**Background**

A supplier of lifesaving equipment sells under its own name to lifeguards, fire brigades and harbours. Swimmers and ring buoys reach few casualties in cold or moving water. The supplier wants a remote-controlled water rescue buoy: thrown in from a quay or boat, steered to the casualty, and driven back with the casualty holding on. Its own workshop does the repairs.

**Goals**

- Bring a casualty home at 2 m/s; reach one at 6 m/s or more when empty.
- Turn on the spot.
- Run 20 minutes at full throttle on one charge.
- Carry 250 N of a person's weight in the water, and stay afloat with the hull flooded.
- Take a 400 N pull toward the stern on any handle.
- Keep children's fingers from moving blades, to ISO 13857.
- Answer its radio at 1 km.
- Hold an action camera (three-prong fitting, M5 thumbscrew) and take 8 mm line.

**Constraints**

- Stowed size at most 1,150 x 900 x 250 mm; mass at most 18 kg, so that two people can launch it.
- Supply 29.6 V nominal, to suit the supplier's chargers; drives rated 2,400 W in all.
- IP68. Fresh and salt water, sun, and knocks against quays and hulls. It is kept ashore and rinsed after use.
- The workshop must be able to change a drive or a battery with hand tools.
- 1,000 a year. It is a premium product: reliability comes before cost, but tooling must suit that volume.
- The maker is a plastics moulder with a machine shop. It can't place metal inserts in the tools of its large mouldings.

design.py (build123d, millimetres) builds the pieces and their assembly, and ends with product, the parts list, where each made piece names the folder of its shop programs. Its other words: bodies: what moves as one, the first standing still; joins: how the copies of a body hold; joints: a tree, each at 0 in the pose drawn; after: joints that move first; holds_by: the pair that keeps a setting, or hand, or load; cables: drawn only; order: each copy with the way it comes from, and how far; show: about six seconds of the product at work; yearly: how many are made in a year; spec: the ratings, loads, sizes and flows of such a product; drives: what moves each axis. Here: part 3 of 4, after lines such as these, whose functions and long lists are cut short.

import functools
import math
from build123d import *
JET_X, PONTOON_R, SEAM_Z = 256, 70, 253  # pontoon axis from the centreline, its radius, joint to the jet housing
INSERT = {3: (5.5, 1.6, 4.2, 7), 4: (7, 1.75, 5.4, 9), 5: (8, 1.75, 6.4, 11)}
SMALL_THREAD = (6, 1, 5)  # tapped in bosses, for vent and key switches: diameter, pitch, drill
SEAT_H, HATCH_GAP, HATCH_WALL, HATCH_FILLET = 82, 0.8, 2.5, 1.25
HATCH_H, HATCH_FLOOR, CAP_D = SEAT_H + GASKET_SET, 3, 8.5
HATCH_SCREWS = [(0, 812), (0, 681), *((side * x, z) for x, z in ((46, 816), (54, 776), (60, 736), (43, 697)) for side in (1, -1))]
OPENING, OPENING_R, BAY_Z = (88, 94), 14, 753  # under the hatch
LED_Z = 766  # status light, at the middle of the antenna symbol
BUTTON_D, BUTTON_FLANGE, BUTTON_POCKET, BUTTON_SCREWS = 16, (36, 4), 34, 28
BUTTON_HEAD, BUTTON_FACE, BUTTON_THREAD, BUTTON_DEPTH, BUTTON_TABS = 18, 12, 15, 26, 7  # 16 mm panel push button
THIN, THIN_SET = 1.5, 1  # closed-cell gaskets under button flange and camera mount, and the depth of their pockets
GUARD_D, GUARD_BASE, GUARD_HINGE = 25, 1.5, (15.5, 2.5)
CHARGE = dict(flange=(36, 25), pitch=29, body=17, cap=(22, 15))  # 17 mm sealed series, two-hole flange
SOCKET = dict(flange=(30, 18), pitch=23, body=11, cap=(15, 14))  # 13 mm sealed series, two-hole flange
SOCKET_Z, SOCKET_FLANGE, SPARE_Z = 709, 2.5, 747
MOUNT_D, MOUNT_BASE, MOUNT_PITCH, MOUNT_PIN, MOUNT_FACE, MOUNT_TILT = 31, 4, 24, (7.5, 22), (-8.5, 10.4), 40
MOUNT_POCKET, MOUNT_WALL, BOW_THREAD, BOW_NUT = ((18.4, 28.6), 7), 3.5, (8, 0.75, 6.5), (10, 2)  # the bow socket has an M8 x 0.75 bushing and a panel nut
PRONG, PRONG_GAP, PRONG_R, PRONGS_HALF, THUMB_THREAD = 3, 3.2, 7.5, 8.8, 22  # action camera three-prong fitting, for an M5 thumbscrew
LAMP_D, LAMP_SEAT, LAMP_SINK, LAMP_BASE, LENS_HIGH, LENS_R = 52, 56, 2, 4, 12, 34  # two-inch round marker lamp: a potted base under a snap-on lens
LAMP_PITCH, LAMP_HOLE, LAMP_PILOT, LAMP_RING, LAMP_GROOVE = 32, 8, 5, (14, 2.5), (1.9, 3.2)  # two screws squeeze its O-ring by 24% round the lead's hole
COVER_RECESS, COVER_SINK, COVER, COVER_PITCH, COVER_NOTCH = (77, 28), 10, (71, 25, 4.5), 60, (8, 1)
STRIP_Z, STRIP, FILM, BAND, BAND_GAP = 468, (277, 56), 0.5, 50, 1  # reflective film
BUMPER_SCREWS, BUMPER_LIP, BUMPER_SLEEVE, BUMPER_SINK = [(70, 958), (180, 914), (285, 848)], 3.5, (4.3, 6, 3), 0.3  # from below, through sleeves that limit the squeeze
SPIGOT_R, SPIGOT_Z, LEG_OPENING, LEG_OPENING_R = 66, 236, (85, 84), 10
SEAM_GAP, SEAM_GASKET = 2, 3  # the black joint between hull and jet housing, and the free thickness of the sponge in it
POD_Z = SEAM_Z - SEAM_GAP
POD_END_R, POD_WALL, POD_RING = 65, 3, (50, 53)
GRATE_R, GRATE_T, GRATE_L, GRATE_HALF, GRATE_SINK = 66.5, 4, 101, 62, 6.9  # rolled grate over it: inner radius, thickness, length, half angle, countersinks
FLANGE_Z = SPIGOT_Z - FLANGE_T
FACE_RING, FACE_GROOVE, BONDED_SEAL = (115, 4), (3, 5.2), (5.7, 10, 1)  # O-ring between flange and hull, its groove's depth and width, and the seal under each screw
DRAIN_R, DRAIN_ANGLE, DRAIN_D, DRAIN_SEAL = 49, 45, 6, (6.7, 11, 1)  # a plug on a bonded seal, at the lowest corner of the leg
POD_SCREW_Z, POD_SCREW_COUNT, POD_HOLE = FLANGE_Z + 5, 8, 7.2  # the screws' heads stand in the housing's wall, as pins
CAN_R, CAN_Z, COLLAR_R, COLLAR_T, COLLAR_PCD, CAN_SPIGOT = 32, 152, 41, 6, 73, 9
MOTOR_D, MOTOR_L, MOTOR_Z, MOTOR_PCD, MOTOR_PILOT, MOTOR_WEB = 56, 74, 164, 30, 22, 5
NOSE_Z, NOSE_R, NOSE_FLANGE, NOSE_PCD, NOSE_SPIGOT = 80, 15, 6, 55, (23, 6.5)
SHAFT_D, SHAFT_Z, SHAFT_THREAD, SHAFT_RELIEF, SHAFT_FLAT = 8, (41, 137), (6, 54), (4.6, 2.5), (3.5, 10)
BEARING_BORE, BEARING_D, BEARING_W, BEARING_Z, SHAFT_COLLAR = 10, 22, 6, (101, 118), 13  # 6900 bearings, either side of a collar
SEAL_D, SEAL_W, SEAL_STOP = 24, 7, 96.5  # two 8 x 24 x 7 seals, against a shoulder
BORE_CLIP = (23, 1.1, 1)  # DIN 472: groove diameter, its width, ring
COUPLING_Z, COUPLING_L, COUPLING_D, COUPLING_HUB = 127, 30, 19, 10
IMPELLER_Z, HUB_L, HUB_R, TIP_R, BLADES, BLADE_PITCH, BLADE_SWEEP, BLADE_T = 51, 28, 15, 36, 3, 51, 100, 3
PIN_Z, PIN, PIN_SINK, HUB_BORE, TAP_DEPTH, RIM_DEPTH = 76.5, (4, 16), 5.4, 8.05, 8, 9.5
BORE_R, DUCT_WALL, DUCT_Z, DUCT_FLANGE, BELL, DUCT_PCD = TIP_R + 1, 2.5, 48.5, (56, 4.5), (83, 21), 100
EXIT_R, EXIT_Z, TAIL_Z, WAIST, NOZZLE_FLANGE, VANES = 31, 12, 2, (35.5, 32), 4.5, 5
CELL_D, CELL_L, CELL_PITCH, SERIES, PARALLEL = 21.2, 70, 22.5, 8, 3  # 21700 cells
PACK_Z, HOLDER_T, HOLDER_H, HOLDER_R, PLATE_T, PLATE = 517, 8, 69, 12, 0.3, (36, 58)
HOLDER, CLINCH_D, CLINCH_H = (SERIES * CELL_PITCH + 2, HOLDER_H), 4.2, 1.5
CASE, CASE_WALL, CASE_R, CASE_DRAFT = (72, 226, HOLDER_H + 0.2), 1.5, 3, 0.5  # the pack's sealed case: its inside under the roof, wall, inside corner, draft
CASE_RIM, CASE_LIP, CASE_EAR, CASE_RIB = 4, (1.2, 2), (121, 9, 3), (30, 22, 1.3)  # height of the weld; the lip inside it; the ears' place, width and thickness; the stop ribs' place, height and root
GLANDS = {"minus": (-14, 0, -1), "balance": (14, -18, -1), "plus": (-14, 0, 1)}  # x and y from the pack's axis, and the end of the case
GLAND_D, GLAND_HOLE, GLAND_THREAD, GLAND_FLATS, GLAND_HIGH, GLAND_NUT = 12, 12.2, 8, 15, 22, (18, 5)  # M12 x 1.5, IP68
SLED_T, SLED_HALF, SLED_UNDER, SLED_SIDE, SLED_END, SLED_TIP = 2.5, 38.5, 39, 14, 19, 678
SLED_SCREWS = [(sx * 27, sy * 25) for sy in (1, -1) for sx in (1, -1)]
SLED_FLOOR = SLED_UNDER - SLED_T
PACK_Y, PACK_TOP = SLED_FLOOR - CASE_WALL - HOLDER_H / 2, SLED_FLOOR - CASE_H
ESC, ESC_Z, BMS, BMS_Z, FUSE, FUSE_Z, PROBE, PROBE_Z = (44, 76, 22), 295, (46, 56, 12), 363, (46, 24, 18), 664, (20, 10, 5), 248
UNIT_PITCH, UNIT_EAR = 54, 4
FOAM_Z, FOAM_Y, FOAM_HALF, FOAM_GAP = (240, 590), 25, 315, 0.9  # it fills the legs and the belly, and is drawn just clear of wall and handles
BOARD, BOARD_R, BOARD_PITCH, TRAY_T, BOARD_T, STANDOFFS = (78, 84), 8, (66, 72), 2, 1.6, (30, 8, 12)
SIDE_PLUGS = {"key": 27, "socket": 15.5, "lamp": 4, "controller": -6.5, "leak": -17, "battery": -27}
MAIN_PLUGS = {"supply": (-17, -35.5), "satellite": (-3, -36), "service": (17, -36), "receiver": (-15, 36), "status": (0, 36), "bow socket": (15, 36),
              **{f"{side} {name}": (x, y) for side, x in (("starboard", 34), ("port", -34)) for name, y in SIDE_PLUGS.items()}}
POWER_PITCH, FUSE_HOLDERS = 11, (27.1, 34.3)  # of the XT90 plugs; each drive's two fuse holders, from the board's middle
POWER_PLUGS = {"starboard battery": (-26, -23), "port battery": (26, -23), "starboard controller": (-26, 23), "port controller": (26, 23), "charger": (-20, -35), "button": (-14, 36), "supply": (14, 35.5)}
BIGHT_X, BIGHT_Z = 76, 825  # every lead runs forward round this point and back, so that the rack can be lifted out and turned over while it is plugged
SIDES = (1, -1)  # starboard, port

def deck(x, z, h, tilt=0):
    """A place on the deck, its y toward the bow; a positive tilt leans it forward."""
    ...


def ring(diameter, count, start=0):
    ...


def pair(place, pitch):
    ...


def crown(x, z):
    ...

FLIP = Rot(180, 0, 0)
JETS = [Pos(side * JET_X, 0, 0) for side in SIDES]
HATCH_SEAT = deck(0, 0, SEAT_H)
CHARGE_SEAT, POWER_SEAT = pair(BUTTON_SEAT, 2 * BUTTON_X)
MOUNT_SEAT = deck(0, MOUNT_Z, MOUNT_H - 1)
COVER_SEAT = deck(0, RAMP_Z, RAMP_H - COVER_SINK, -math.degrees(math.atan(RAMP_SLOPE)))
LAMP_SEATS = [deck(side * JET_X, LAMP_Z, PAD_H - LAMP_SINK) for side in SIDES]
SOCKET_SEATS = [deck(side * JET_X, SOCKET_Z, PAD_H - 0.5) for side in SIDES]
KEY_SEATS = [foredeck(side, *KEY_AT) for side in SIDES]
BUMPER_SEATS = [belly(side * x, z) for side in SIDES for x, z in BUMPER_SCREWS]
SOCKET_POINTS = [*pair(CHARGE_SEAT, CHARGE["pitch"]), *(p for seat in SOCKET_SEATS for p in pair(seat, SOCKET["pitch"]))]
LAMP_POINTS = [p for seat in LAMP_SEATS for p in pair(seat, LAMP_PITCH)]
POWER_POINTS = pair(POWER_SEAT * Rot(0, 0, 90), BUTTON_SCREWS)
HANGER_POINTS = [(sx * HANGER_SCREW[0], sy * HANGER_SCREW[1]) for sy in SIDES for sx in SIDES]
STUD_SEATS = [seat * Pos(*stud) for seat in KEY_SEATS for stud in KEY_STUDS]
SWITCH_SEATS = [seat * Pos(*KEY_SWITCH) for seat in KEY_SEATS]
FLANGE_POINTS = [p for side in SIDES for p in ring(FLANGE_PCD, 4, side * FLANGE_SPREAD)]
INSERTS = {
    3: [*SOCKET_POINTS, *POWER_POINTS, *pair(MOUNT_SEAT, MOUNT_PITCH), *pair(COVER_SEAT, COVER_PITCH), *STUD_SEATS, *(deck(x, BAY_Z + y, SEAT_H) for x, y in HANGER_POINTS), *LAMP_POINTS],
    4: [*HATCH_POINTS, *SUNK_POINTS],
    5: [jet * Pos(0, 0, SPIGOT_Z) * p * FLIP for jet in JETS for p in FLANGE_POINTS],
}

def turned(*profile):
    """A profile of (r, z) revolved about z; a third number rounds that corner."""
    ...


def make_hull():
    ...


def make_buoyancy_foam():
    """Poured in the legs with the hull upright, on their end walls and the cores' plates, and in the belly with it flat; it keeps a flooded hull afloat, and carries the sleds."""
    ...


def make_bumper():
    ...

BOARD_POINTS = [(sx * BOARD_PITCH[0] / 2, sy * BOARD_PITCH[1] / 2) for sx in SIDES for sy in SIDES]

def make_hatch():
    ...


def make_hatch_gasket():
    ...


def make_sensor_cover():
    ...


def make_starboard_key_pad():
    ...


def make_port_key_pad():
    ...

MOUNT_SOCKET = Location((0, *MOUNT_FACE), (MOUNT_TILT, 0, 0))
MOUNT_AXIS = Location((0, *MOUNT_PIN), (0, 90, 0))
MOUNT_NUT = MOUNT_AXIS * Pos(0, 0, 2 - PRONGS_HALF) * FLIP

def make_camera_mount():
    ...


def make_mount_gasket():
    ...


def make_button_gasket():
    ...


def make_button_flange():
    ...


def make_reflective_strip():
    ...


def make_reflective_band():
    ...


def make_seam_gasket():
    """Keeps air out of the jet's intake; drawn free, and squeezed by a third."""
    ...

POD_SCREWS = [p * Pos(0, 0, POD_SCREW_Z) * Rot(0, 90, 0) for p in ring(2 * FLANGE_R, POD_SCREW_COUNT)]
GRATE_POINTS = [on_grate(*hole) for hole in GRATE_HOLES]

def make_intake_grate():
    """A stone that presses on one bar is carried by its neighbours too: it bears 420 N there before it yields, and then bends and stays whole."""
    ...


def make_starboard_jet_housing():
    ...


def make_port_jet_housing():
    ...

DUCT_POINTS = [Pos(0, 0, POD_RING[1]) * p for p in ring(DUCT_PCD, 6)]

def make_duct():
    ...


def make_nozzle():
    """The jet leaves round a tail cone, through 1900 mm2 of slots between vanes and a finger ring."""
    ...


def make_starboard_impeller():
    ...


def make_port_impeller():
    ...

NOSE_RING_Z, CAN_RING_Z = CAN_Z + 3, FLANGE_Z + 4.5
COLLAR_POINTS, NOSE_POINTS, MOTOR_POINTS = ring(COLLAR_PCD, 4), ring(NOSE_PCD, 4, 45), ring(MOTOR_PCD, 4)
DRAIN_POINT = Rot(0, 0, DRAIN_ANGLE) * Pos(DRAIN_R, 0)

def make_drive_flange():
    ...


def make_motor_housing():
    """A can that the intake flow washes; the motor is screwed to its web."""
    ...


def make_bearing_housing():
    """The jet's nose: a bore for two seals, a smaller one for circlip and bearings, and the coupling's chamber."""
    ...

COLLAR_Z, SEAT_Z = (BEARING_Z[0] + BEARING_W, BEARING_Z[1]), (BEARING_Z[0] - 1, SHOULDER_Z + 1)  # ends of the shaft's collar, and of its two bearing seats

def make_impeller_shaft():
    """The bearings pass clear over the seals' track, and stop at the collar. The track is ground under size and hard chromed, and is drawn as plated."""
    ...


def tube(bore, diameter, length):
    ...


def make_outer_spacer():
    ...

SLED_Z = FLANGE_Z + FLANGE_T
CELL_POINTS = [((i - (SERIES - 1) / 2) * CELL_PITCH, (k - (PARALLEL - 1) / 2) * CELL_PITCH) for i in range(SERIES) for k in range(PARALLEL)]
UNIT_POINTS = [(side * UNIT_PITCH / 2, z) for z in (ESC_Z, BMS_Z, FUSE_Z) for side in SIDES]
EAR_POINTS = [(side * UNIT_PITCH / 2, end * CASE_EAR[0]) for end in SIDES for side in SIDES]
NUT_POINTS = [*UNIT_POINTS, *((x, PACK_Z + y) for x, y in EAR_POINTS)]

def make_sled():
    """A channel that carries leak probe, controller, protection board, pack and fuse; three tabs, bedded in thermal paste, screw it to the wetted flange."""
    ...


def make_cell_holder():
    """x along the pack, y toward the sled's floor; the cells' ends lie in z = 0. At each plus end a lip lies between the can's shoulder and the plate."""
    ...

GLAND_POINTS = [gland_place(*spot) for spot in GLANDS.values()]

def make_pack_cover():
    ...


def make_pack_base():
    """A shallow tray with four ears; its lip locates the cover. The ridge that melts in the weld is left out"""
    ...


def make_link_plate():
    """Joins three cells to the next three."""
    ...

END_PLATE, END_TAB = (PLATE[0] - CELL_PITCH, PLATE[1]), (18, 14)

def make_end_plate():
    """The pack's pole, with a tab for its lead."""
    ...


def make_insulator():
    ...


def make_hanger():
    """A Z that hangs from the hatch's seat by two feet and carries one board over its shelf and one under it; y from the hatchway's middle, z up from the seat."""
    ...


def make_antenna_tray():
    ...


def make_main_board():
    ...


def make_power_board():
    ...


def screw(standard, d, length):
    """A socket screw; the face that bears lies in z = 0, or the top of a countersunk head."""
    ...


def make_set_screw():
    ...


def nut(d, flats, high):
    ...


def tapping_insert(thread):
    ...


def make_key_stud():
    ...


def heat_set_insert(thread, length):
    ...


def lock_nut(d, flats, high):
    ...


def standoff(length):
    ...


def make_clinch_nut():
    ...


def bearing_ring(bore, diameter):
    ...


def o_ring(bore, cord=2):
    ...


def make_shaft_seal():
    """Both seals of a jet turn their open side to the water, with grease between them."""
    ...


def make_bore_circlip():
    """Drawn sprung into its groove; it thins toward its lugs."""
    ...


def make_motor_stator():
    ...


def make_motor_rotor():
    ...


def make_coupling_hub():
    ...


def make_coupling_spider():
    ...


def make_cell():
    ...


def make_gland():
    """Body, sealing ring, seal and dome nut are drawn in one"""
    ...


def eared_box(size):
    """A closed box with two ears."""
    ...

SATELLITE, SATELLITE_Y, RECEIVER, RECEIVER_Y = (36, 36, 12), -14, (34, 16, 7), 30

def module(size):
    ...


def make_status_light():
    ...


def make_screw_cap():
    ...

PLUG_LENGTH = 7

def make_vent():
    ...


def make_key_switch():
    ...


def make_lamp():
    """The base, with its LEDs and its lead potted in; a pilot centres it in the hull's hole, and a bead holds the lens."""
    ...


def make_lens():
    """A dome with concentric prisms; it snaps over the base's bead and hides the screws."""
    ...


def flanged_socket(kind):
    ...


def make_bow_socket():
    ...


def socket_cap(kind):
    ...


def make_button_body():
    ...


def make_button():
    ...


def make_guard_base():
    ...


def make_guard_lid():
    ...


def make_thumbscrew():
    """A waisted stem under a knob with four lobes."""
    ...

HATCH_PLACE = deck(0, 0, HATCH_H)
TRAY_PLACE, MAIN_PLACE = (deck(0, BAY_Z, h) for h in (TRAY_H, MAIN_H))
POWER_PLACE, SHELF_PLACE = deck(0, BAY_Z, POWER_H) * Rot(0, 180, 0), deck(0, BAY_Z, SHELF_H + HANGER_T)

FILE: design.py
BUMPER_GRIP = BUMPER_SLEEVE[2] - BUMPER_SINK
GUARD_PLACE = POWER_SEAT * Pos(0, 0, BUTTON_FLANGE[1])
CAP_PLACES = [place * Pos(0, 0, SOCKET_FLANGE) for place in (*SOCKET_SEATS, MOUNT_SEAT * MOUNT_SOCKET, CHARGE_SEAT)]
PACK_FACES = [Location((side * CELL_L / 2, PACK_Y, PACK_Z), (0, side * 90, 0)) for side in SIDES]
LINKS = [(face, (k - (SERIES - 2) / 2) * CELL_PITCH) for face, first in zip(PACK_FACES, (0, 1)) for k in range(first, SERIES - 1, 2)]
POLES = [PACK_FACES[1] * Rot(0, 0, turn) * Pos(CELL_POINTS[-1][0], 0) for turn in (0, 180)]  # plus forward, minus aft
CELL_PLACES = [Location((0, PACK_Y + y, PACK_Z + z), (0, 90 if k // PARALLEL % 2 == 0 else -90, 0)) for k, (z, y) in enumerate(CELL_POINTS)]
HUB_PLACES = [Pos(0, 0, COUPLING_Z), Pos(0, 0, COUPLING_Z + COUPLING_L) * Rot(0, 0, 90) * FLIP]
CASE_PLACE = deck(0, PACK_Z, -SLED_FLOOR)
GLAND_PLACES = [CASE_PLACE * p for p in GLAND_POINTS]
EAR_PLACES = [CASE_PLACE * Pos(x, y, CASE_EAR[2]) for x, y in EAR_POINTS]


def lift(z):
    return Pos(0, 0, z)


def each(places, part):
    return [place * part for place in places]


def both(places, part):
    """Copies in both legs, starboard first."""
    return [jet * place * part for jet in JETS for place in places]


if __name__ == "__main__":
    lamp, lens = make_lamp(), make_lens()
    assembly = Compound(children=[
        Location() * make_hull(),  # Hull-1
        *each(INSERTS[3], tapping_insert(3)),  # Hull insert M3
        *each(INSERTS[4], tapping_insert(4)),  # Hull insert M4
        *each(INSERTS[5], tapping_insert(5)),  # Hull insert M5
        Location() * make_buoyancy_foam(),  # Buoyancy foam-1
        Location() * make_bumper(),  # Bumper-1
        *each([seat * lift(-BUMPER_SINK) for seat in BUMPER_SEATS], tube(*BUMPER_SLEEVE)),  # Bumper sleeve
        *each([seat * lift(BUMPER_GRIP) for seat in BUMPER_SEATS], tube(4.3, 12, 1)),  # Bumper washer
        *each([seat * lift(BUMPER_GRIP + 1) for seat in BUMPER_SEATS], screw("ISO7380", 4, 12)),  # Bumper screw
        HATCH_SEAT * make_hatch_gasket(),  # Hatch gasket-1
        HATCH_PLACE * make_hatch(),  # Hatch-1
        *each([HATCH_PLACE * Pos(x, z, HATCH_FLOOR) for x, z in HATCH_SCREWS], screw("ISO7380", 4, 12)),  # Hatch screw
        *each([deck(x, z, crown(x, z) + 0.3) for x, z in HATCH_SCREWS], make_screw_cap()),  # Screw cap
        deck(0, LED_Z, crown(0, LED_Z) - HATCH_WALL - 0.08) * make_status_light(),  # Status light-1
        *each([deck(0, BAY_Z, SEAT_H) * Rot(0, 0, turn) for turn in (0, 180)], make_hanger()),  # Hanger
        *each([SHELF_PLACE * Pos(*p) * FLIP for p in BOARD_POINTS], tube(3, CLINCH_D, STANDOFFS[2])),  # Clinch standoff
        *each([TRAY_PLACE * Pos(*p, TRAY_T) for p in HANGER_POINTS], screw("ISO4762", 3, 8)),  # Hanger screw
        TRAY_PLACE * make_antenna_tray(),  # Antenna tray-1
        TRAY_PLACE * Pos(0, SATELLITE_Y, TRAY_T) * module(SATELLITE),  # Satellite receiver-1
        TRAY_PLACE * Pos(0, RECEIVER_Y, TRAY_T) * module(RECEIVER),  # Radio receiver-1
        *each([MAIN_PLACE * Pos(*p, BOARD_T) for p in BOARD_POINTS], standoff(STANDOFFS[0])),  # Long standoff
        MAIN_PLACE * make_main_board(),  # Main board-1
        *each([SHELF_PLACE * Pos(*p) for p in BOARD_POINTS], standoff(STANDOFFS[1])),  # Short standoff
        POWER_PLACE * make_power_board(),  # Power board-1
        *each([place * Pos(*p, thick) for place, thick in ((TRAY_PLACE, TRAY_T), (POWER_PLACE, BOARD_T)) for p in BOARD_POINTS], screw("ISO4762", 3, 6)),  # Board screw
        COVER_SEAT * make_vent(),  # Vent-1
        COVER_SEAT * make_sensor_cover(),  # Sensor cover-1
        *each(pair(COVER_SEAT * lift(COVER[2]), COVER_PITCH), screw("ISO7380", 3, 8)),  # Cover screw
        *each(SWITCH_SEATS, make_key_switch()),  # Key switch
        *each(STUD_SEATS, make_key_stud()),  # Key stud
        KEY_SEATS[0] * make_starboard_key_pad(),  # Starboard key pad-1
        KEY_SEATS[1] * make_port_key_pad(),  # Port key pad-1
        MOUNT_SEAT * make_mount_gasket(),  # Mount gasket-1
        MOUNT_SEAT * make_camera_mount(),  # Camera mount-1
        *each(pair(MOUNT_SEAT * lift(MOUNT_BASE), MOUNT_PITCH), screw("ISO4762", 3, 8)),  # Mount screw
        MOUNT_SEAT * MOUNT_NUT * nut(5, 8, 4.7),  # Mount nut-1
        MOUNT_SEAT * MOUNT_AXIS * lift(PRONGS_HALF + 0.05) * make_thumbscrew(),  # Thumbscrew-1
        MOUNT_SEAT * MOUNT_SOCKET * make_bow_socket(),  # Bow socket-1
        MOUNT_SEAT * MOUNT_SOCKET * lift(-MOUNT_WALL) * Rot(0, 0, 90) * FLIP * nut(BOW_THREAD[0], *BOW_NUT),  # Socket nut-1
        POWER_SEAT * Rot(0, 0, 90) * make_button_gasket(),  # Button gasket-1
        POWER_SEAT * Rot(0, 0, 90) * make_button_flange(),  # Button flange-1
        *each([p * lift(BUTTON_FLANGE[1] - 0.05) for p in POWER_POINTS], screw("ISO10642", 3, 8)),  # Button screw
        GUARD_PLACE * make_guard_base(),  # Guard base-1
        GUARD_PLACE * make_guard_lid(),  # Guard lid-1
        GUARD_PLACE * lift(GUARD_BASE) * make_button_body(),  # Power button body-1
        GUARD_PLACE * lift(GUARD_BASE) * make_button(),  # Power button-1
        CHARGE_SEAT * flanged_socket(CHARGE),  # Charging socket-1
        CAP_PLACES[3] * socket_cap(CHARGE),  # Charging cap-1
        *each(SOCKET_SEATS, flanged_socket(SOCKET)),  # Shoulder socket
        *each(CAP_PLACES[:3], socket_cap(SOCKET)),  # Blue cap
        *each([p * lift(SOCKET_FLANGE) for p in SOCKET_POINTS[:2]], screw("ISO7380", 3, 8)),  # Charging socket screw
        *each([p * lift(SOCKET_FLANGE) for p in SOCKET_POINTS[2:]], screw("ISO7380", 3, 8)),  # Shoulder socket screw
        *each([seat * lift(LAMP_GROOVE[0] / 2) for seat in LAMP_SEATS], o_ring(*LAMP_RING)),  # Lamp O-ring
        LAMP_SEATS[0] * lamp,  # Green lamp-1
        LAMP_SEATS[1] * lamp,  # Red lamp-1
        *each([p * lift(LAMP_BASE) for p in LAMP_POINTS], screw("ISO7380", 3, 8)),  # Lamp screw
        LAMP_SEATS[0] * lens,  # Green lens-1
        LAMP_SEATS[1] * lens,  # Red lens-1
        *both([lift(STRIP_Z)], make_reflective_strip()),  # Reflective strip
        *both([lift(POD_Z - BAND)], make_reflective_band()),  # Reflective band
        *both([lift(SEAM_Z - SEAM_GASKET)], make_seam_gasket()),  # Seam gasket
        JETS[0] * make_starboard_jet_housing(),  # Starboard jet housing-1
        JETS[1] * make_port_jet_housing(),  # Port jet housing-1
        *both(POD_SCREWS, screw("DIN7984", 4, 8)),  # Housing screw
        *both([p * lift(-0.05) for p in GRATE_POINTS], heat_set_insert(3, 3)),  # Grate insert
        *both([Pos()], make_intake_grate()),  # Intake grate
        *both([p * lift(GRATE_T - 0.1) for p in GRATE_POINTS], screw("ISO10642", 3, 8)),  # Grate screw
        *both([Pos()], make_duct()),  # Duct
        *both([p * FLIP for p in DUCT_POINTS], heat_set_insert(4, 4)),  # Duct insert
        *both([Pos()], make_nozzle()),  # Nozzle
        *both([lift(POD_RING[0] - NOZZLE_FLANGE) * p * FLIP for p in ring(DUCT_PCD, 6)], screw("ISO4762", 4, 12)),  # Nozzle screw
        JETS[0] * lift(IMPELLER_Z) * make_starboard_impeller(),  # Starboard impeller-1
        JETS[1] * lift(IMPELLER_Z) * make_port_impeller(),  # Port impeller-1
        *both([Location((-PIN[1] / 2, 0, PIN_Z), (0, 90, 0))], turned((0, 0), (PIN[0] / 2, 0, 0.3), (PIN[0] / 2, PIN[1], 0.3), (0, PIN[1]))),  # Drive pin
        *both([lift(IMPELLER_Z - 1.6)], tube(6.4, 12, 1.6)),  # Impeller washer
        *both([lift(IMPELLER_Z - 1.6) * FLIP], lock_nut(6, 10, 7)),  # Impeller nut
        *both([Pos()], make_impeller_shaft()),  # Impeller shaft
        *both([lift(z) for z in BEARING_Z], bearing_ring(BEARING_BORE, 13.8)),  # Bearing inner ring
        *both([lift(z) for z in BEARING_Z], bearing_ring(14, BEARING_D)),  # Bearing outer ring
        *both([lift(COLLAR_Z[0])], make_outer_spacer()),  # Outer spacer
        *both([lift(BEARING_Z[0] - BORE_CLIP[2] - 0.05)], make_bore_circlip()),  # Bore circlip
        *both([lift(z) * FLIP for z in (SEAL_STOP - SEAL_W, SEAL_STOP)], make_shaft_seal()),  # Shaft seal
        *both([Pos()], make_bearing_housing()),  # Bearing housing
        *both([lift(NOSE_RING_Z)], o_ring(42.5)),  # Nose O-ring
        *both([lift(CAN_Z - NOSE_FLANGE) * p * FLIP for p in NOSE_POINTS], screw("ISO4762", 3, 12)),  # Nose screw
        *both(HUB_PLACES, make_coupling_hub()),  # Coupling hub
        *both([lift(COUPLING_Z + COUPLING_HUB + 0.1)], make_coupling_spider()),  # Coupling spider
        *both([hub * Location((SHAFT_FLAT[0] + 5, 0, COUPLING_HUB / 2), (0, 90, 0)) for hub in HUB_PLACES], make_set_screw()),  # Set screw
        *both([lift(MOTOR_Z)], make_motor_stator()),  # Motor stator
        *both([lift(MOTOR_Z)], make_motor_rotor()),  # Motor rotor
        *both([lift(MOTOR_Z - MOTOR_WEB) * p * FLIP for p in MOTOR_POINTS], screw("ISO4762", 4, 10)),  # Motor screw
        *both([Pos()], make_motor_housing()),  # Motor housing
        *both([lift(CAN_RING_Z)], o_ring(60.5)),  # Flange O-ring
        *both([lift(FLANGE_Z - COLLAR_T) * p * FLIP for p in COLLAR_POINTS], screw("ISO4762", 4, 12)),  # Collar screw
        *both([lift(FLANGE_Z)], make_drive_flange()),  # Drive flange
        *both([lift(SPIGOT_Z - FACE_GROOVE[0] / 2)], o_ring(*FACE_RING)),  # Hull O-ring
        *both([lift(FLANGE_Z) * p * FLIP for p in FLANGE_POINTS], tube(*BONDED_SEAL)),  # Bonded seal
        *both([lift(FLANGE_Z - BONDED_SEAL[2]) * p * FLIP for p in FLANGE_POINTS], screw("ISO4762", 5, 20)),  # Flange screw
        *both([lift(FLANGE_Z) * DRAIN_POINT * FLIP], tube(*DRAIN_SEAL)),  # Drain seal
        *both([lift(FLANGE_Z - DRAIN_SEAL[2]) * DRAIN_POINT * FLIP], screw("ISO4762", DRAIN_D, 12)),  # Drain plug
        *both([Pos()], make_sled()),  # Sled
        *both([deck(x, z, -SLED_UNDER) * FLIP for x, z in NUT_POINTS], make_clinch_nut()),  # Clinch nut
        *both([Pos(x, y, SLED_Z + SLED_T) for x, y in SLED_SCREWS], tube(4.3, 9, 0.8)),  # Sled washer
        *both([Pos(x, y, SLED_Z + SLED_T + 0.8) for x, y in SLED_SCREWS], screw("ISO4762", 4, 10)),  # Sled screw
        *both([deck(0, PROBE_Z, -SLED_FLOOR)], module(PROBE)),  # Leak probe
        *both([deck(0, ESC_Z, -SLED_FLOOR)], eared_box(ESC)),  # Speed controller
        *both([deck(0, BMS_Z, -SLED_FLOOR)], eared_box(BMS)),  # Protection board
        *both([deck(0, FUSE_Z, -SLED_FLOOR)], eared_box(FUSE)),  # Fuse
        *both([deck(x, z, UNIT_EAR - SLED_FLOOR) for x, z in UNIT_POINTS], screw("ISO4762", 3, 8)),  # Unit screw
        *both(PACK_FACES, make_cell_holder()),  # Cell holder
        *both(CELL_PLACES, make_cell()),  # Cell
        *both([face * Pos(x, 0) for face, x in LINKS], make_link_plate()),  # Link plate
        *both(POLES, make_end_plate()),  # End plate
        *both([face * lift(PLATE_T) for face in PACK_FACES], make_insulator()),  # Insulator
        *both([CASE_PLACE], make_pack_base()),  # Pack base
        *both([CASE_PLACE], make_pack_cover()),  # Pack cover
        *both(GLAND_PLACES, make_gland()),  # Gland
        *both([p * lift(-CASE_WALL) * FLIP for p in GLAND_PLACES], nut(GLAND_D, *GLAND_NUT)),  # Gland nut
        *both(EAR_PLACES, tube(3.2, 7, 0.5)),  # Pack washer
        *both([ear * lift(0.5) for ear in EAR_PLACES], screw("ISO4762", 3, 8)),  # Pack screw
    ])


# ---------------------------------------------------------------- the product
def at(place, x=0, y=0, z=0):
    return [round(v, 2) for v in (place * Pos(x, y, z)).position]


def way(place, x=0, y=0, z=1):
    return [round(v, 4) for v in (place * Pos(x, y, z)).position - place.position]


def named(piece, count, leg=0):
    """The copies of a piece of which each leg has count."""
    return [f"{piece}-{leg * count + k + 1}" for k in range(count)]


def made(material, finish, folder, **words):
    return {"folder": folder, "material": material, "finish": finish, **words}


def bought(name, material, finish, grams=None, **words):
    return {"bought": name, "material": material, "finish": finish, **({"grams": grams} if grams else {}), **words}


def stainless(name, finish="stainless steel"):
    return bought(name, "stainless steel 316", finish)


def thread(d, start, end, male=False, pitch=None):
    point = lambda p: p if isinstance(p, list) else [0, 0, p]
    return {"male": male, "d": d, "pitch": pitch or {3: 0.5, 4: 0.7, 5: 0.8, 6: 1}.get(d, 1), "from": point(start), "to": point(end)}


def put(copies, source, travel=30):
    return {"put": [copies] if isinstance(copies, str) else copies, "from": source, "travel": travel}


def in_turn(piece, places, first=0, travel=25):
    """Copies that each come in along their own axis."""
    return [put(f"{piece}-{first + k + 1}", way(place), travel) for k, place in enumerate(places)]


RED, SILVER = "#dc2f33 plastic", "#b9c0c4 plastic"
FORE, AFT, ABOVE, BELOW = [0, 0, 1], [0, 0, -1], [0, -1, 0], [0, 1, 0]
LEGS = ("starboard", "port")
MOTOR = "brushless inrunner motor 56 x 74, 250 KV, 29.6 V, 1200 W, shaft 8"
BUTTON = "panel push button 16 mm, latching, flush, 3 A, IP68"
GUARD = "clear flip guard for a 16 mm push button"
LENSES = {"green": "#0b8048 plastic", "red": "#9e0f22 plastic"}
COUPLING = "jaw coupling 19 x 30, bores 8, 4 N m"
mouth = lambda kind, male: [thread(kind["cap"][0] - 3, SOCKET_FLANGE * male, SOCKET_FLANGE * male + 8, male)]

pieces = {
    "Hull": made("HDPE", RED, "hull"),
    "Bumper": made("rubber EPDM", "black rubber", "bumper"),
    "Hatch": made("ASA", RED, "hatch"),
    "Hatch gasket": made("silicone", "black rubber", "hatch_gasket"),
    "Antenna tray": made("ABS", "black plastic", "antenna_tray"),
    "Main board": made("FR4", "green plastic", "main_board"),
    "Power board": made("FR4", "green plastic", "power_board"),
    "Sensor cover": made("ASA", RED, "sensor_cover"),
    "Starboard key pad": made("rubber EPDM", "black rubber", "starboard_key_pad"),
    "Port key pad": made("rubber EPDM", "black rubber", "port_key_pad"),
    "Camera mount": made("PA6-GF30", "black plastic", "camera_mount"),
    "Mount gasket": made("foam", "dark grey foam", "mount_gasket"),  # closed-cell EPDM sponge, like the next two
    "Seam gasket": made("foam", "black foam", "seam_gasket"),
    "Button gasket": made("foam", "dark grey foam", "button_gasket"),
    "Button flange": made("stainless steel 316", "stainless steel", "button_flange", threads=[thread(BUTTON_D, BUTTON_FLANGE[1], THIN_SET)]),
    "Reflective strip": made("PET", SILVER, "reflective_strip", flexible=True),
    "Reflective band": made("PET", SILVER, "reflective_band", flexible=True),
    "Starboard jet housing": made("ASA", RED, "starboard_jet_housing"),
    "Port jet housing": made("ASA", RED, "port_jet_housing"),
    "Intake grate": made("aluminium 5052-H32", "anodised aluminium", "intake_grate"),
    "Duct": made("PA6-GF30", "black plastic", "duct"),
    "Nozzle": made("PA6-GF30", "black plastic", "nozzle"),
    "Starboard impeller": made("aluminium A356", "black paint", "starboard_impeller"),
    "Port impeller": made("aluminium A356", "black paint", "port_impeller"),
    "Impeller shaft": made("stainless steel 316", "stainless steel", "impeller_shaft", threads=[thread(SHAFT_THREAD[0], SHAFT_Z[0], SHAFT_THREAD[1] - SHAFT_RELIEF[1], True)]),
    "Outer spacer": made("stainless steel 316", "stainless steel", "outer_spacer"),
    "Bearing housing": made("aluminium 6061-T6", "anodised aluminium", "bearing_housing"),
    "Motor housing": made("aluminium 6061-T6", "anodised aluminium", "motor_housing"),
    "Drive flange": made("aluminium 6061-T6", "anodised aluminium", "drive_flange"),
    "Sled": made("aluminium 5052-H32", "aluminium", "sled"),
    "Cell holder": made("PC-ABS V0", "black plastic", "cell_holder"),
    "Pack base": made("PC-ABS V0", "black plastic", "pack_base"),
    "Pack cover": made("PC-ABS V0", "black plastic", "pack_cover"),
    "Link plate": made("steel DC01", "nickel", "link_plate"),  # this and the next are cut from strip that comes nickel plated
    "End plate": made("steel DC01", "nickel", "end_plate"),
    "Insulator": made("PET", "#3f7a5a plastic", "insulator"),
    "Hanger": made("aluminium 5052-H32", "aluminium", "hanger"),
    "Buoyancy foam": bought("two-part polyurethane resin, poured to a rigid closed-cell foam, 32 kg/m3", "polyurethane", "#e6d9a8 plastic", 490),
    **{f"Hull insert M{d}": bought(f"self-tapping threaded insert for plastics, M{d}, {outside} x {length}, brass", "brass", "brass", threads=[thread(outside, 0, -length, True, -pitch), thread(d, 0, -length)])
       for d, (outside, pitch, _, length) in INSERT.items()},
    "Clinch standoff": {"bought": "STANDOFF M3x12"}, "Grate insert": {"bought": "INSERT M3x3"}, "Duct insert": {"bought": "INSERT M4x4"}, "Clinch nut": {"bought": "CLINCH M3"},
    # the screws have a dry locking patch; those in the jets, and the impellers, go in with a marine jointing compound, which keeps salt out of the bare aluminium
    # the power button goes in with thread sealant
    "Bumper sleeve": stainless("spacer sleeve M4 x 3, bore 4.3, outside 6"), "Sled washer": stainless("ISO7089 M4"),
    "Bumper washer": stainless("large washer DIN 9021 M4"), "Bumper screw": stainless("ISO7380 M4x12"), "Hatch screw": stainless("ISO7380 M4x12"), "Board screw": stainless("ISO4762 M3x6"),
    "Cover screw": stainless("ISO7380 M3x8", "blackened steel"), "Mount screw": stainless("ISO4762 M3x8"), "Mount nut": stainless("ISO4032 M5"), "Button screw": stainless("ISO10642 M3x8"),
    "Charging socket screw": stainless("ISO7380 M3x8"), "Shoulder socket screw": stainless("ISO7380 M3x8", "blackened steel"), "Hanger screw": stainless("ISO4762 M3x8"),
    "Housing screw": bought("low head socket screw DIN 7984 M4 x 8", "stainless steel 316", "stainless steel", threads=[thread(4, 0, -8, True)]),
    "Key stud": bought("screw-in button stud M3 x 5, head 6.6", "stainless steel 316", "stainless steel", threads=[thread(3, 0, -5, True)]),
    "Nozzle screw": stainless("ISO4762 M4x12"), "Drive pin": stainless("ISO2338 4x16"), "Impeller washer": stainless("ISO7089 M6"), "Impeller nut": stainless("ISO7040 M6"),
    "Nose screw": stainless("ISO4762 M3x12"), "Set screw": stainless("ISO4026 M4x5"), "Motor screw": stainless("ISO4762 M4x10"), "Collar screw": stainless("ISO4762 M4x12"),
    "Flange screw": stainless("ISO4762 M5x20"), "Sled screw": stainless("ISO4762 M4x10"), "Unit screw": stainless("ISO4762 M3x8"), "Pack screw": stainless("ISO4762 M3x8"),
    "Pack washer": stainless("ISO7089 M3"), "Lamp screw": stainless("ISO7380 M3x8"), "Grate screw": stainless("ISO10642 M3x8"), "Drain plug": stainless("ISO4762 M6x12"),
    **{name: bought(f"male-female hexagon standoff M3 x {length} + 6, 5.5 across flats, brass", "brass", "brass", threads=[thread(3, -0.75, -6, True), thread(3, length, length - 6)])
       for name, length in zip(("Long standoff", "Short standoff"), STANDOFFS)},
    "Screw cap": bought("push-in screw cap 8.5, red", "TPE", RED, 0.2),
    "Status light": bought("LED 3 mm with leads, amber, 20 mA", "plastic", "#c9a27a plastic"),
    "Satellite receiver": bought("GNSS receiver module with compass and patch antenna, 5 V 0.3 W", "plastic", "dark grey plastic", 24),
    "Radio receiver": bought("2.4 GHz telemetry receiver module with antenna, 5 V 0.5 W", "plastic", "black plastic", 8),
    "Vent": bought("screw-in membrane pressure vent M6 with O-ring, IP68", "PA6", "black plastic", 0.6, threads=[thread(SMALL_THREAD[0], 0, -PLUG_LENGTH, True)]),
    "Key switch": bought("sealed screw-in key switch M6 with O-ring and leads, travel 0.6, 12 V 50 mA, IP68", "stainless steel 316", "stainless steel", 2.5, threads=[thread(SMALL_THREAD[0], 0, -PLUG_LENGTH, True)]),
    "Thumbscrew": bought("action camera thumbscrew M5 x 22", "stainless steel 316", "black plastic", 8, threads=[thread(5, 0, -THUMB_THREAD, True)]),  # tightened only on a camera's two fingers; parked loose without one
    "Guard base": bought(GUARD, "PC", "clear", 1), "Guard lid": bought(GUARD, "PC", "clear", 2),
    "Power button body": bought(BUTTON, "stainless steel 316", "stainless steel", 13.7, threads=[thread(BUTTON_D, 0, -BUTTON_THREAD, True)]), "Power button": bought(BUTTON, "stainless steel 316", "stainless steel", 2.3),
    "Charging socket": bought("sealed flange socket 17 mm, 4 pins, 15 A, IP68, with gasket", "PA6", "black plastic", 12, threads=mouth(CHARGE, True)),
    "Charging cap": bought("screw cap for a 17 mm sealed socket", "PA6", "black plastic", 3, threads=mouth(CHARGE, False)),
    "Shoulder socket": bought("sealed flange socket 13 mm, 4 pins, 5 A, IP68, with gasket", "PA6", "black plastic", 6, threads=mouth(SOCKET, True)),
    "Bow socket": bought("sealed panel socket 13 mm with O-ring, bushing M8 x 0.75, 4 pins, 5 A, IP68", "brass", "black paint", 7, threads=[*mouth(SOCKET, True), thread(BOW_THREAD[0], 0, -BOW_THREAD[2], True, BOW_THREAD[1])]),
    "Socket nut": bought("thin panel nut M8x0.75, hexagon 10, 2 thick, brass", "brass", "nickel", 0.69, threads=[thread(BOW_THREAD[0], 0, BOW_NUT[1], pitch=BOW_THREAD[1])]),
    "Blue cap": bought("screw cap for a 13 mm sealed socket", "PA6", "#1f4f9e plastic", 1.5, threads=mouth(SOCKET, False)),
    **{f"{colour.title()} lamp": bought(f"potted LED marker lamp 2 inch, surface mount by two screws, {colour}, 10 to 36 V 1 W, IP68", "PC", "grey plastic", 15) for colour in LENSES},

    **{f"{colour.title()} lens": bought(f"snap-on lens for a 2 inch marker, {colour}", "PC", finish, 5) for colour, finish in LENSES.items()},
    **{f"Bearing {name} ring": bought("BEARING 6900", "stainless steel 440C, hardened to 58 HRC", "stainless steel") for name in ("inner", "outer")},  # S6900-2RS
    "Bore circlip": bought("bore circlip DIN 472 22 x 1, groove 23 x 1.1", "stainless spring steel 301", "stainless steel", 1, flexible=True),
    "Shaft seal": bought("rotary shaft seal 8 x 24 x 7, type A, FKM, stainless spring", "rubber FKM", "black rubber", 6),
    "Nose O-ring": bought("ORING 42.5x2", "rubber NBR", "black rubber"), "Flange O-ring": bought("ORING 60.5x2", "rubber NBR", "black rubber"),
    "Hull O-ring": bought("ORING 115x4", "rubber EPDM", "black rubber"), "Lamp O-ring": bought("ORING 14x2.5", "rubber EPDM", "black rubber"),
    "Bonded seal": stainless("bonded seal M5, 5.7 x 10 x 1, nitrile"), "Drain seal": stainless("bonded seal M6, 6.7 x 11 x 1, nitrile"),  # the rubber lip is drawn in one with the ring
    "Gland": bought("GLAND M12", "PA6", "light grey plastic"),
    "Gland nut": bought("locknut M12 x 1.5 for a cable gland, nylon", "PA6", "light grey plastic", 1, threads=[thread(GLAND_D, 0, GLAND_NUT[1], pitch=1.5)]),
    "Leak probe": bought("potted water leak probe with two gold-plated electrodes and a lead, self-adhesive", "plastic", "white plastic", 2),
    "Coupling hub": bought(COUPLING, "aluminium", "aluminium", 8, threads=[thread(4, [COUPLING_D / 2, 0, COUPLING_HUB / 2], [SHAFT_D / 2, 0, COUPLING_HUB / 2])]),
    "Coupling spider": bought(COUPLING, "TPU", "red plastic", 2),
    "Motor stator": bought(MOTOR, "steel", "black paint", 520, threads=[thread(4, at(p), at(p, z=7)) for p in MOTOR_POINTS]), "Motor rotor": bought(MOTOR, "steel", "steel", 200),
    "Speed controller": bought("potted sensorless brushless speed controller, 8S 80 A, reversible, on a heat plate", "aluminium", "black paint", 140),
    "Protection board": bought("potted lithium battery protection board (BMS) 8S 100 A, with balancing, thermistor and a 5 V status output", "aluminium", "blue paint", 65),
    "Fuse": bought("bolt-down MIDI fuse 100 A 58 V, in a sealed holder, IP67", "PA6", "black plastic", 30),
    "Cell": bought("lithium-ion cell 21700, 3.7 V 5 Ah, 45 A, 8 mOhm", "steel", "#7d6bd0 plastic", 69),
}


def rotor(leg):
    counts = {"Motor rotor": 1, "Coupling hub": 2, "Coupling spider": 1, "Set screw": 2, "Impeller shaft": 1, "Bearing inner ring": 2, "Drive pin": 1, "Impeller washer": 1, "Impeller nut": 1}
    return [f"{LEGS[leg].title()} impeller-1", *(copy for piece, count in counts.items() for copy in named(piece, count, leg))]


def leg_joins(leg):
    one = lambda piece: named(piece, 1, leg)[0]
    cells, links, ends, holders = (named(piece, count, leg) for piece, count in (("Cell", SERIES * PARALLEL), ("Link plate", SERIES - 1), ("End plate", 2), ("Cell holder", 2)))
    column = lambda k: cells[k * PARALLEL:(k + 1) * PARALLEL]
    bridged = [SERIES - 2 - k for k in range(0, SERIES - 1, 2)] + list(range(1, SERIES - 1, 2))  # the aft of the two columns under each link plate
    # bearings sit on k5 and in M7, the seals have 0.25 of rubber to spare, and the pin is m6 in H7; all are drawn at their nominal sizes
    return [*([copy, one("Bearing housing"), "press"] for copy in named("Bearing outer ring", 2, leg) + named("Shaft seal", 2, leg)),
            *([copy, one("Impeller shaft"), "press"] for copy in [*named("Bearing inner ring", 2, leg), one("Drive pin")]),
            *([copy, one("Sled"), "press"] for copy in named("Clinch nut", len(NUT_POINTS), leg)),
            *([copy, one("Duct"), "press"] for copy in named("Duct insert", 6, leg)),  # knurled inserts are melted in, here and under the grate
            *([copy, f"{LEGS[leg].title()} jet housing-1", "press"] for copy in named("Grate insert", len(GRATE_POINTS), leg)),
            *([cell, holder, "glue"] for cell in cells for holder in holders),  # bedded in neutral silicone, so that no knock reaches the welds
            *([link, cell, "weld"] for link, k in zip(links, bridged) for cell in column(k) + column(k + 1)),  # laser spot welds
            *([end, cell, "weld"] for end, k in zip(ends, (SERIES - 1, 0)) for cell in column(k)),
            *([sheet, link, "glue"] for sheet, link in zip(named("Insulator", 2, leg), (links[1], links[-2]))),
            *([holder, one("Pack base"), "glue"] for holder in holders),  # the same silicone
            [one("Pack base"), one("Pack cover"), "weld"],  # ultrasonic, all round; each pack is leak tested through a gland
            [one("Leak probe"), one("Sled"), "glue"],
            [f"{list(LENSES)[leg].title()} lens-1", f"{list(LENSES)[leg].title()} lamp-1", "snap"],
            [one("Reflective strip"), "Hull-1", "glue"],  # self-adhesive film on the flame-treated recess
            [one("Reflective band"), f"{LEGS[leg].title()} jet housing-1", "glue"],
            *([f"{LEGS[leg].title()} key pad-1", stud, "snap"] for stud in named("Key stud", 2, leg))]


def leg_order(leg):
    """Drive and battery are built on the bench and slid into the leg; the jet housing goes over them."""
    side, name, colour = LEGS[leg], LEGS[leg].title(), list(LENSES)[leg].title()
    some = lambda piece, count=1: named(piece, count, leg)
    inner, outer, hubs, grubs, seals, holders, links, sheets = (some(piece, SERIES - 1 if piece == "Link plate" else 2) for piece in (
        "Bearing inner ring", "Bearing outer ring", "Coupling hub", "Set screw", "Shaft seal", "Cell holder", "Link plate", "Insulator"))
    right, left = [1, 0, 0], [-1, 0, 0]
    return [
        {"group": f"{side} shaft", "steps": [{"put": some("Impeller shaft")}, put([inner[1], outer[1]], FORE, 25), put(some("Outer spacer"), AFT, 85),
                                            put([inner[0], outer[0]], AFT, 75), put(hubs[0], FORE, 15), put(grubs[0], right, 10)]},
        {"group": f"{side} nose", "steps": [{"put": some("Bearing housing")}, put(f"@{side} shaft", AFT, 75), put(some("Bore circlip"), AFT, 65), put(seals[1], AFT, 60), put(seals[0], AFT, 55), put(some("Nose O-ring"), FORE, 10)]},
        {"group": f"{side} motor", "steps": [{"put": some("Motor stator") + some("Motor rotor")}, put(hubs[1], AFT, 15), put(grubs[1], BELOW, 10), put(some("Coupling spider"), AFT, 15)]},
        {"group": f"{side} cells", "steps": [{"put": holders[:1]}, put(some("Cell", SERIES * PARALLEL), left, 20), put(holders[1], left, 20),
                                            put(links[:SERIES // 2], right, 10), put(links[SERIES // 2:] + some("End plate", 2), left, 10), put(sheets[0], right, 10), put(sheets[1], left, 10)]},
        {"group": f"{side} cover", "steps": [{"put": some("Pack cover")}, *in_turn("Gland", GLAND_PLACES, len(GLANDS) * leg, 10), *in_turn("Gland nut", [p * FLIP for p in GLAND_PLACES], len(GLANDS) * leg, 10)]},
        {"group": f"{side} pack", "steps": [{"put": some("Pack base")}, put(f"@{side} cells", ABOVE, 10), put(f"@{side} cover", ABOVE, 75)]},
        {"group": f"{side} sled", "steps": [{"put": some("Sled")}, put(some("Clinch nut", len(NUT_POINTS)), BELOW, 5)]},
        {"group": f"{side} drive", "steps": [{"put": some("Motor housing")}, put(f"@{side} motor", FORE, 100), put(some("Motor screw", 4), AFT, 25), put(f"@{side} nose", AFT, 30), put(some("Nose screw", 4), AFT, 8),
                                            put(some("Flange O-ring"), FORE, 20), put(some("Drive flange"), FORE, 25), put(some("Collar screw", 4), AFT, 15), put(some("Drain seal"), AFT, 10), put(some("Drain plug"), AFT, 15),
                                            put(f"@{side} sled", FORE, 15), put(some("Sled washer", 4), FORE, 10), put(some("Sled screw", 4), FORE, 15),
                                            put(some("Leak probe") + some("Speed controller") + some("Protection board") + some("Fuse"), ABOVE), put(some("Unit screw", len(UNIT_POINTS)), ABOVE), put(f"@{side} pack", ABOVE, 40),
                                            put(some("Pack washer", 4), ABOVE, 10), put(some("Pack screw", 4), ABOVE, 15), put(some("Hull O-ring"), FORE, SLED_TIP - SLED_Z + 10)]},
        {"group": f"{side} duct", "steps": [{"put": some("Duct")}, put(some("Duct insert", 6), AFT, 12)]},
        {"group": f"{side} housing", "steps": [{"put": [f"{name} jet housing-1"]}, *in_turn("Grate insert", GRATE_POINTS, len(GRATE_POINTS) * leg, 10), put(f"@{side} duct", FORE, 215), put(some("Nozzle"), AFT, 55),
                                              put(some("Nozzle screw", 6), AFT, 60), put(some("Intake grate"), BELOW, 45), *in_turn("Grate screw", GRATE_POINTS, len(GRATE_POINTS) * leg, 12)]},
        # the draw cord is dropped through the leg from the hatchway, and pulls the leads ahead of the sled
        put(some("Seam gasket"), AFT, 25), put(f"@{side} drive", AFT, SLED_TIP - SLED_Z + 20), put(some("Bonded seal", len(FLANGE_POINTS)), AFT, 10), put(some("Flange screw", len(FLANGE_POINTS)), AFT),
        put(some("Drive pin"), right, 20), put(f"{name} impeller-1", AFT, 45), put(some("Impeller washer"), AFT, 15), put(some("Impeller nut"), AFT, 15),
        put(f"@{side} housing", AFT, 220), *in_turn("Housing screw", POD_SCREWS, POD_SCREW_COUNT * leg, 15),
        {"put": some("Reflective band"), "in_place": "wound"}, put(some("Reflective strip"), ABOVE, 15),
        put(some("Lamp O-ring"), ABOVE, 15), put(f"{colour} lamp-1", ABOVE), put(some("Lamp screw", 2), ABOVE, 15), put(f"{colour} lens-1", ABOVE, 15),
        put(some("Shoulder socket"), ABOVE), put(some("Shoulder socket screw", 2), ABOVE, 20), put(some("Blue cap"), ABOVE, 15),
        put(some("Key switch") + some("Key stud", 2), way(KEY_SEATS[leg]), 15), put(f"{name} key pad-1", way(KEY_SEATS[leg]), 15),
    ]


order = [
    {"put": ["Hull-1"]}, *(step for d, places in INSERTS.items() for step in in_turn(f"Hull insert M{d}", places, travel=13)),
    {"put": ["Buoyancy foam-1"], "in_place": "poured"},  # the cores' plates are screwed to the legs' inserts
    *leg_order(0), *leg_order(1),
    put("Vent-1", way(COVER_SEAT), 10), put("Sensor cover-1", ABOVE, 20), put(named("Cover screw", 2), way(COVER_SEAT), 15),
    put("Button gasket-1", way(POWER_SEAT), 20), put("Button flange-1", way(POWER_SEAT), 20), put(named("Button screw", 2), way(POWER_SEAT), 20),
    {"group": "button", "steps": [{"put": ["Guard base-1"]}, put(["Power button body-1", "Power button-1"], way(POWER_SEAT), 45), put("Guard lid-1", way(POWER_SEAT), 15)]},
    put("@button", way(POWER_SEAT), 50),
    put("Charging socket-1", way(CHARGE_SEAT)), put(named("Charging socket screw", 2), way(CHARGE_SEAT), 20), put("Charging cap-1", way(CHARGE_SEAT), 15),
    {"group": "mount", "steps": [{"put": ["Camera mount-1"]}, put("Bow socket-1", way(MOUNT_SEAT * MOUNT_SOCKET), 10), put("Socket nut-1", way(MOUNT_SEAT * MOUNT_SOCKET, z=-1), 14),  # the nut is held and the socket turned
                                 put("Blue cap-3", way(MOUNT_SEAT * MOUNT_SOCKET), 12)]},
    put("Mount gasket-1", ABOVE, 10), put("@mount", ABOVE), put(named("Mount screw", 2), ABOVE), put("Mount nut-1", [-1, 0, 0], 10), put("Thumbscrew-1", [1, 0, 0], 25),
    {"group": "tray", "steps": [{"put": ["Antenna tray-1"]}, put(["Satellite receiver-1", "Radio receiver-1"], ABOVE, 10)]},
    *({"group": f"hanger {k + 1}", "steps": [{"put": [f"Hanger-{k + 1}"]}, put(named("Clinch standoff", 4)[k::2], ABOVE, 15)]} for k in range(2)),
    {"group": "rack", "steps": [{"put": ["Power board-1"]}, put(["@hanger 1"], ABOVE, 10), put(["@hanger 2"], ABOVE, 10), put(named("Board screw", 8)[4:], BELOW, 10), put(named("Short standoff", 4), ABOVE, 10),
                                put("Main board-1", ABOVE, 45), put(named("Long standoff", 4), ABOVE, 10), put("@tray", ABOVE, 10), put(named("Board screw", 4), ABOVE, 10)]},
    # the rack is built dead on the bench, and plugged on the deck beside the hatchway, the packs last
    put("@rack", ABOVE, 90), put(named("Hanger screw", 4), ABOVE),
    {"group": "hatch", "steps": [{"put": ["Hatch-1"]}, put("Status light-1", BELOW)]},
    put("Hatch gasket-1", ABOVE, 30), put("@hatch", ABOVE, 30), put(named("Hatch screw", 10), ABOVE), put(named("Screw cap", 10), ABOVE, 10),
    put("Bumper-1", FORE, 70), *in_turn("Bumper sleeve", BUMPER_SEATS, travel=15), *in_turn("Bumper washer", BUMPER_SEATS, travel=15), *in_turn("Bumper screw", BUMPER_SEATS),
]


def cable(d, colour, *points):
    """A cable through these points; it passes each midway between the directions of the runs before and after, unless a point brings its own direction."""
    spots = [Vector(p[:3]) for p in points]
    runs = [(b - a).normalized() for a, b in zip(spots, spots[1:])]
    heading = lambda k: Vector(points[k][3:]) if len(points[k]) > 3 else runs[max(k - 1, 0)] + runs[min(k, len(runs) - 1)]
    return {"d": d, "finish": f"{colour} rubber", "through": [["hull", [round(v, 2) for v in spot], [round(v, 3) for v in heading(k).normalized()]] for k, spot in enumerate(spots)]}


def pack_cables(leg):
    """Balance leads and thermistor lie on the cells inside the case, and leave it in one sheath."""
    x, cells, pack_aft = SIDES[leg] * JET_X, PACK_Y - CELL_PITCH - CELL_D / 2, PACK_Z - HOLDER[0] / 2
    minus, balance, plus = (JETS[leg] * place for place in GLAND_PLACES)
    through = lambda gland: [(*at(gland, z=z), *way(gland)) for z in (3 - GLAND_THREAD, GLAND_HIGH)]
    sheath = (*at(balance, z=-GLAND_THREAD - 1), *way(balance))

    def tap(face, along, start, lane):
        """From its plate through a hole in the holder, and aft."""
        hole, y = 3.5 - HOLDER_H / 2 - 0.6, cells - 0.8
        place, sign = JETS[leg] * face, math.copysign(1, face.position.X)
        z = at(place, along)[2]
        return cable(1.2, "white", (*at(place, start, 1.5 - PLATE[1] / 2, PLATE_T / 2), *ABOVE), *[at(place, along + 1, hole, PLATE_T)] * (start != along),
                     (*at(place, along, hole, -3), -sign, 0, 0), (*at(place, along, hole, -HOLDER_T), -sign, 0, 0), (x + sign * lane, y, z - 8, *AFT), (x + sign * lane, y, pack_aft + 8, *AFT),
                     (x + sign * lane / 2 + 5, y + 8, pack_aft - 5), sheath)

    poles = [at(JETS[leg] * pole, END_TAB[0], 0, -2.5) for pole in POLES]  # the leads are soldered to the tabs
    taps = [*((face, along, along) for face, along in LINKS), (PACK_FACES[1], CELL_POINTS[-1][0] - CELL_PITCH / 2, CELL_POINTS[-1][0] - 4)]  # the link plates, and the plus pole
    down = lambda gland, unit, z: (at(gland)[0], SLED_FLOOR - unit[2], z, *BELOW)
    return [
        cable(5, "red", (*poles[0], 1, 0, -0.25), *through(plus), down(plus, FUSE, FUSE_Z + 7)),
        cable(5, "black", (*poles[1], 1, 0, 0.25), *through(minus), down(minus, BMS, BMS_Z - 4)),
        cable(6, "white", sheath, through(balance)[1], down(balance, BMS, BMS_Z - 18)),
        *(tap(face, along, start, 22.5 - 1.5 * (k % 4)) for k, (face, along, start) in enumerate(taps)),
        cable(1.5, "white", (x + 12, cells - 0.8, PACK_Z - CELL_PITCH / 2, *AFT), (x + 12, cells - 0.8, pack_aft + 8, *AFT), sheath),  # thermistor
    ]


def leg_cables(leg):
    """In the leg, all leads lie on the pack's cover, and pass the leg's opening with it."""
    side, name = SIDES[leg], LEGS[leg]
    x, inboard, floor = side * JET_X, lambda by: side * (JET_X - by), SLED_FLOOR

    def bight(r, y):
        """Forward, round at this radius, and aft again."""
        return [(side * (BIGHT_X - r), y, BIGHT_Z, *FORE), (side * BIGHT_X, y, BIGHT_Z + r, side, 0, 0), (side * (BIGHT_X + r), y, BIGHT_Z, *AFT)]

    def from_main(what):
        """Out of its plug and down beside the rack; the thin leads' bights lie one above the other."""
        (px, py, pz), r, y = at(MAIN_PLACE, *MAIN_PLUGS[f"{name} {what}"], BOARD_T + 6), 22, 4 * list(SIDE_PLUGS).index(what) - 18
        return [(px, py, pz, *ABOVE), (px + side * 10, py - 10, pz, side, 0, 0), (side * (BIGHT_X - r), py, pz, *BELOW), (side * (BIGHT_X - r), y - 12, pz, *BELOW),
                (side * (BIGHT_X - r), y, pz + 12, *FORE), *bight(r, y), (side * (BIGHT_X + r), y, BIGHT_Z - 45, *AFT)]

    def from_power(what, pole):
        """Down out of its plug; the thick leads' bights lie on the foam, one round the other."""
        px, py = POWER_PLUGS[f"{name} {what}"]
        plug, y = at(POWER_PLACE, px + POWER_PITCH * pole / 2, py, BOARD_T + 14), FOAM_Y - 3
        r = BIGHT_X - abs(plug[0]) - 19 * (what == "battery")
        return [(*plug, *BELOW), (plug[0], 0, plug[2], *BELOW), (side * (BIGHT_X - r), y, plug[2] + 28, *FORE), *bight(r, y), (side * (BIGHT_X + r), y, BIGHT_Z - 50, *AFT), (side * (BIGHT_X + r + 38), y, 685 + r / 2, side, 0, -0.8)]

    def over_pack(by, d):
        lane = (inboard(by), PACK_TOP - d / 2 - 0.3)
        return [(inboard(by + 22), lane[1] + 2, 652 - by / 2), (*lane, FOAM_Z[1] + 8, *AFT), (*lane, PACK_Z - CASE_EAR[0], *AFT)]

    esc_front, esc_aft = ESC_Z + ESC[1] / 2, ESC_Z - ESC[1] / 2
    lamp, socket, key = at(LAMP_SEATS[leg], z=-LAMP_PILOT), at(SOCKET_SEATS[leg], z=-14), at(SWITCH_SEATS[leg], z=-PLUG_LENGTH)
    return [
        *pack_cables(leg),
        cable(5, "red", *from_power("battery", 1), (x + 14 - side * 62, FOAM_Y - 4, 680, side, -0.1, 0), (x + 14 - side * 18, -4, FUSE_Z + 12), (x + 14, floor - FUSE[2], FUSE_Z, *BELOW)),
        cable(5, "black", *from_power("battery", -1), *over_pack(5.5, 5), (inboard(2), -14, BMS_Z + 8, *BELOW), (inboard(2), floor - BMS[2], BMS_Z + 8, *BELOW)),
        *(cable(5, colour, *from_power("controller", pole), *over_pack(by, 5), (inboard(by), PACK_TOP - 2.8, 362, *AFT), (inboard(2 * by + 5), floor - ESC[2], esc_front - 14, *BELOW))
          for (colour, pole), by in zip((("red", 1), ("black", -1)), (-5.5, 0)[::side])),  # plugs and controllers face the same way on both sides: red is on pin 2
        *(cable(4, colour, (x + 10 * k, floor - 18, esc_aft, *AFT), (x + 10 * k, floor - 19, MOTOR_Z + MOTOR_L, *AFT)) for k, colour in zip((-1, 0, 1), ("blue", "yellow", "black"))),
        cable(2.5, "grey", *from_main("controller"), (side * 140, -6, 700), *over_pack(10, 2.5), (inboard(12), -32, 330), (x, floor - ESC[2], ESC_Z, *BELOW)),
        cable(2.5, "grey", *from_main("battery"), (side * 136, 2, 696), *over_pack(13, 2.5), (inboard(12), -32, 352), (inboard(4), -8, BMS_Z - 22, *BELOW), (inboard(4), floor - BMS[2], BMS_Z - 22, *BELOW)),
        cable(2, "grey", *from_main("leak"), (side * 134, -2, 692), *over_pack(16, 2), (inboard(16), PACK_TOP - 1.3, 300, *AFT),
              (inboard(19), floor - 14, PROBE_Z, *BELOW), (inboard(PROBE[0] / 2), floor - PROBE[2] / 2, PROBE_Z, side, 0, 0)),
        cable(3, "black", *from_main("lamp"), (side * 150, -10, 715), (inboard(60), -22, 695), (lamp[0] - side * 12, lamp[1] + 16, lamp[2] + 5), (*lamp, *ABOVE)),
        cable(3, "black", *from_main("socket"), (side * 150, -14, 735), (inboard(60), -22, 725), (socket[0] - side * 12, socket[1] + 16, socket[2] + 4), (*socket, *ABOVE)),
        cable(2, "black", *from_main("key"), (side * 118, -18, 762, side, 0, 0), (side * 138, -18, 782, *FORE), (side * 140, -22, 825), (*key, *way(KEY_SEATS[leg]))),
        # draw cord, from a screw of the fuse to the rack; a sled that is drawn out trails it through the leg
        cable(2, "white", (inboard(UNIT_PITCH / 2), floor - UNIT_EAR - 3, FUSE_Z, *ABOVE), (inboard(44), 16, FUSE_Z - 2), (side * 150, 22, 640), (side * 90, 22, 620), (side * 30, 22, 640), (side * 60, 22, 680),
              (side * 110, 18, 660), (side * 70, 16, 635), (side * 44, 0, 675), (side * 40, -30, 698), (*at(SHELF_PLACE, side * BOARD_PITCH[0] / 2, -BOARD_PITCH[1] / 2 - 3, -7), *FORE)),
    ]


def tether(cap, kind, side):
    """The strap that keeps a cap with its socket."""
    r, high = kind["cap"][0] / 2, kind["cap"][1] - SOCKET_FLANGE
    return cable(1.4, "black", (*at(cap, side * 2, 0, high + 1.5), *way(cap, side, 0, 0)), at(cap, side * (r + 6), -2, high - 1), at(cap, side * (r + 5), -6, 3.5), (*at(cap, side * 0.6 * r, -0.8 * r, 1), *way(cap, -side, 0, 0)))
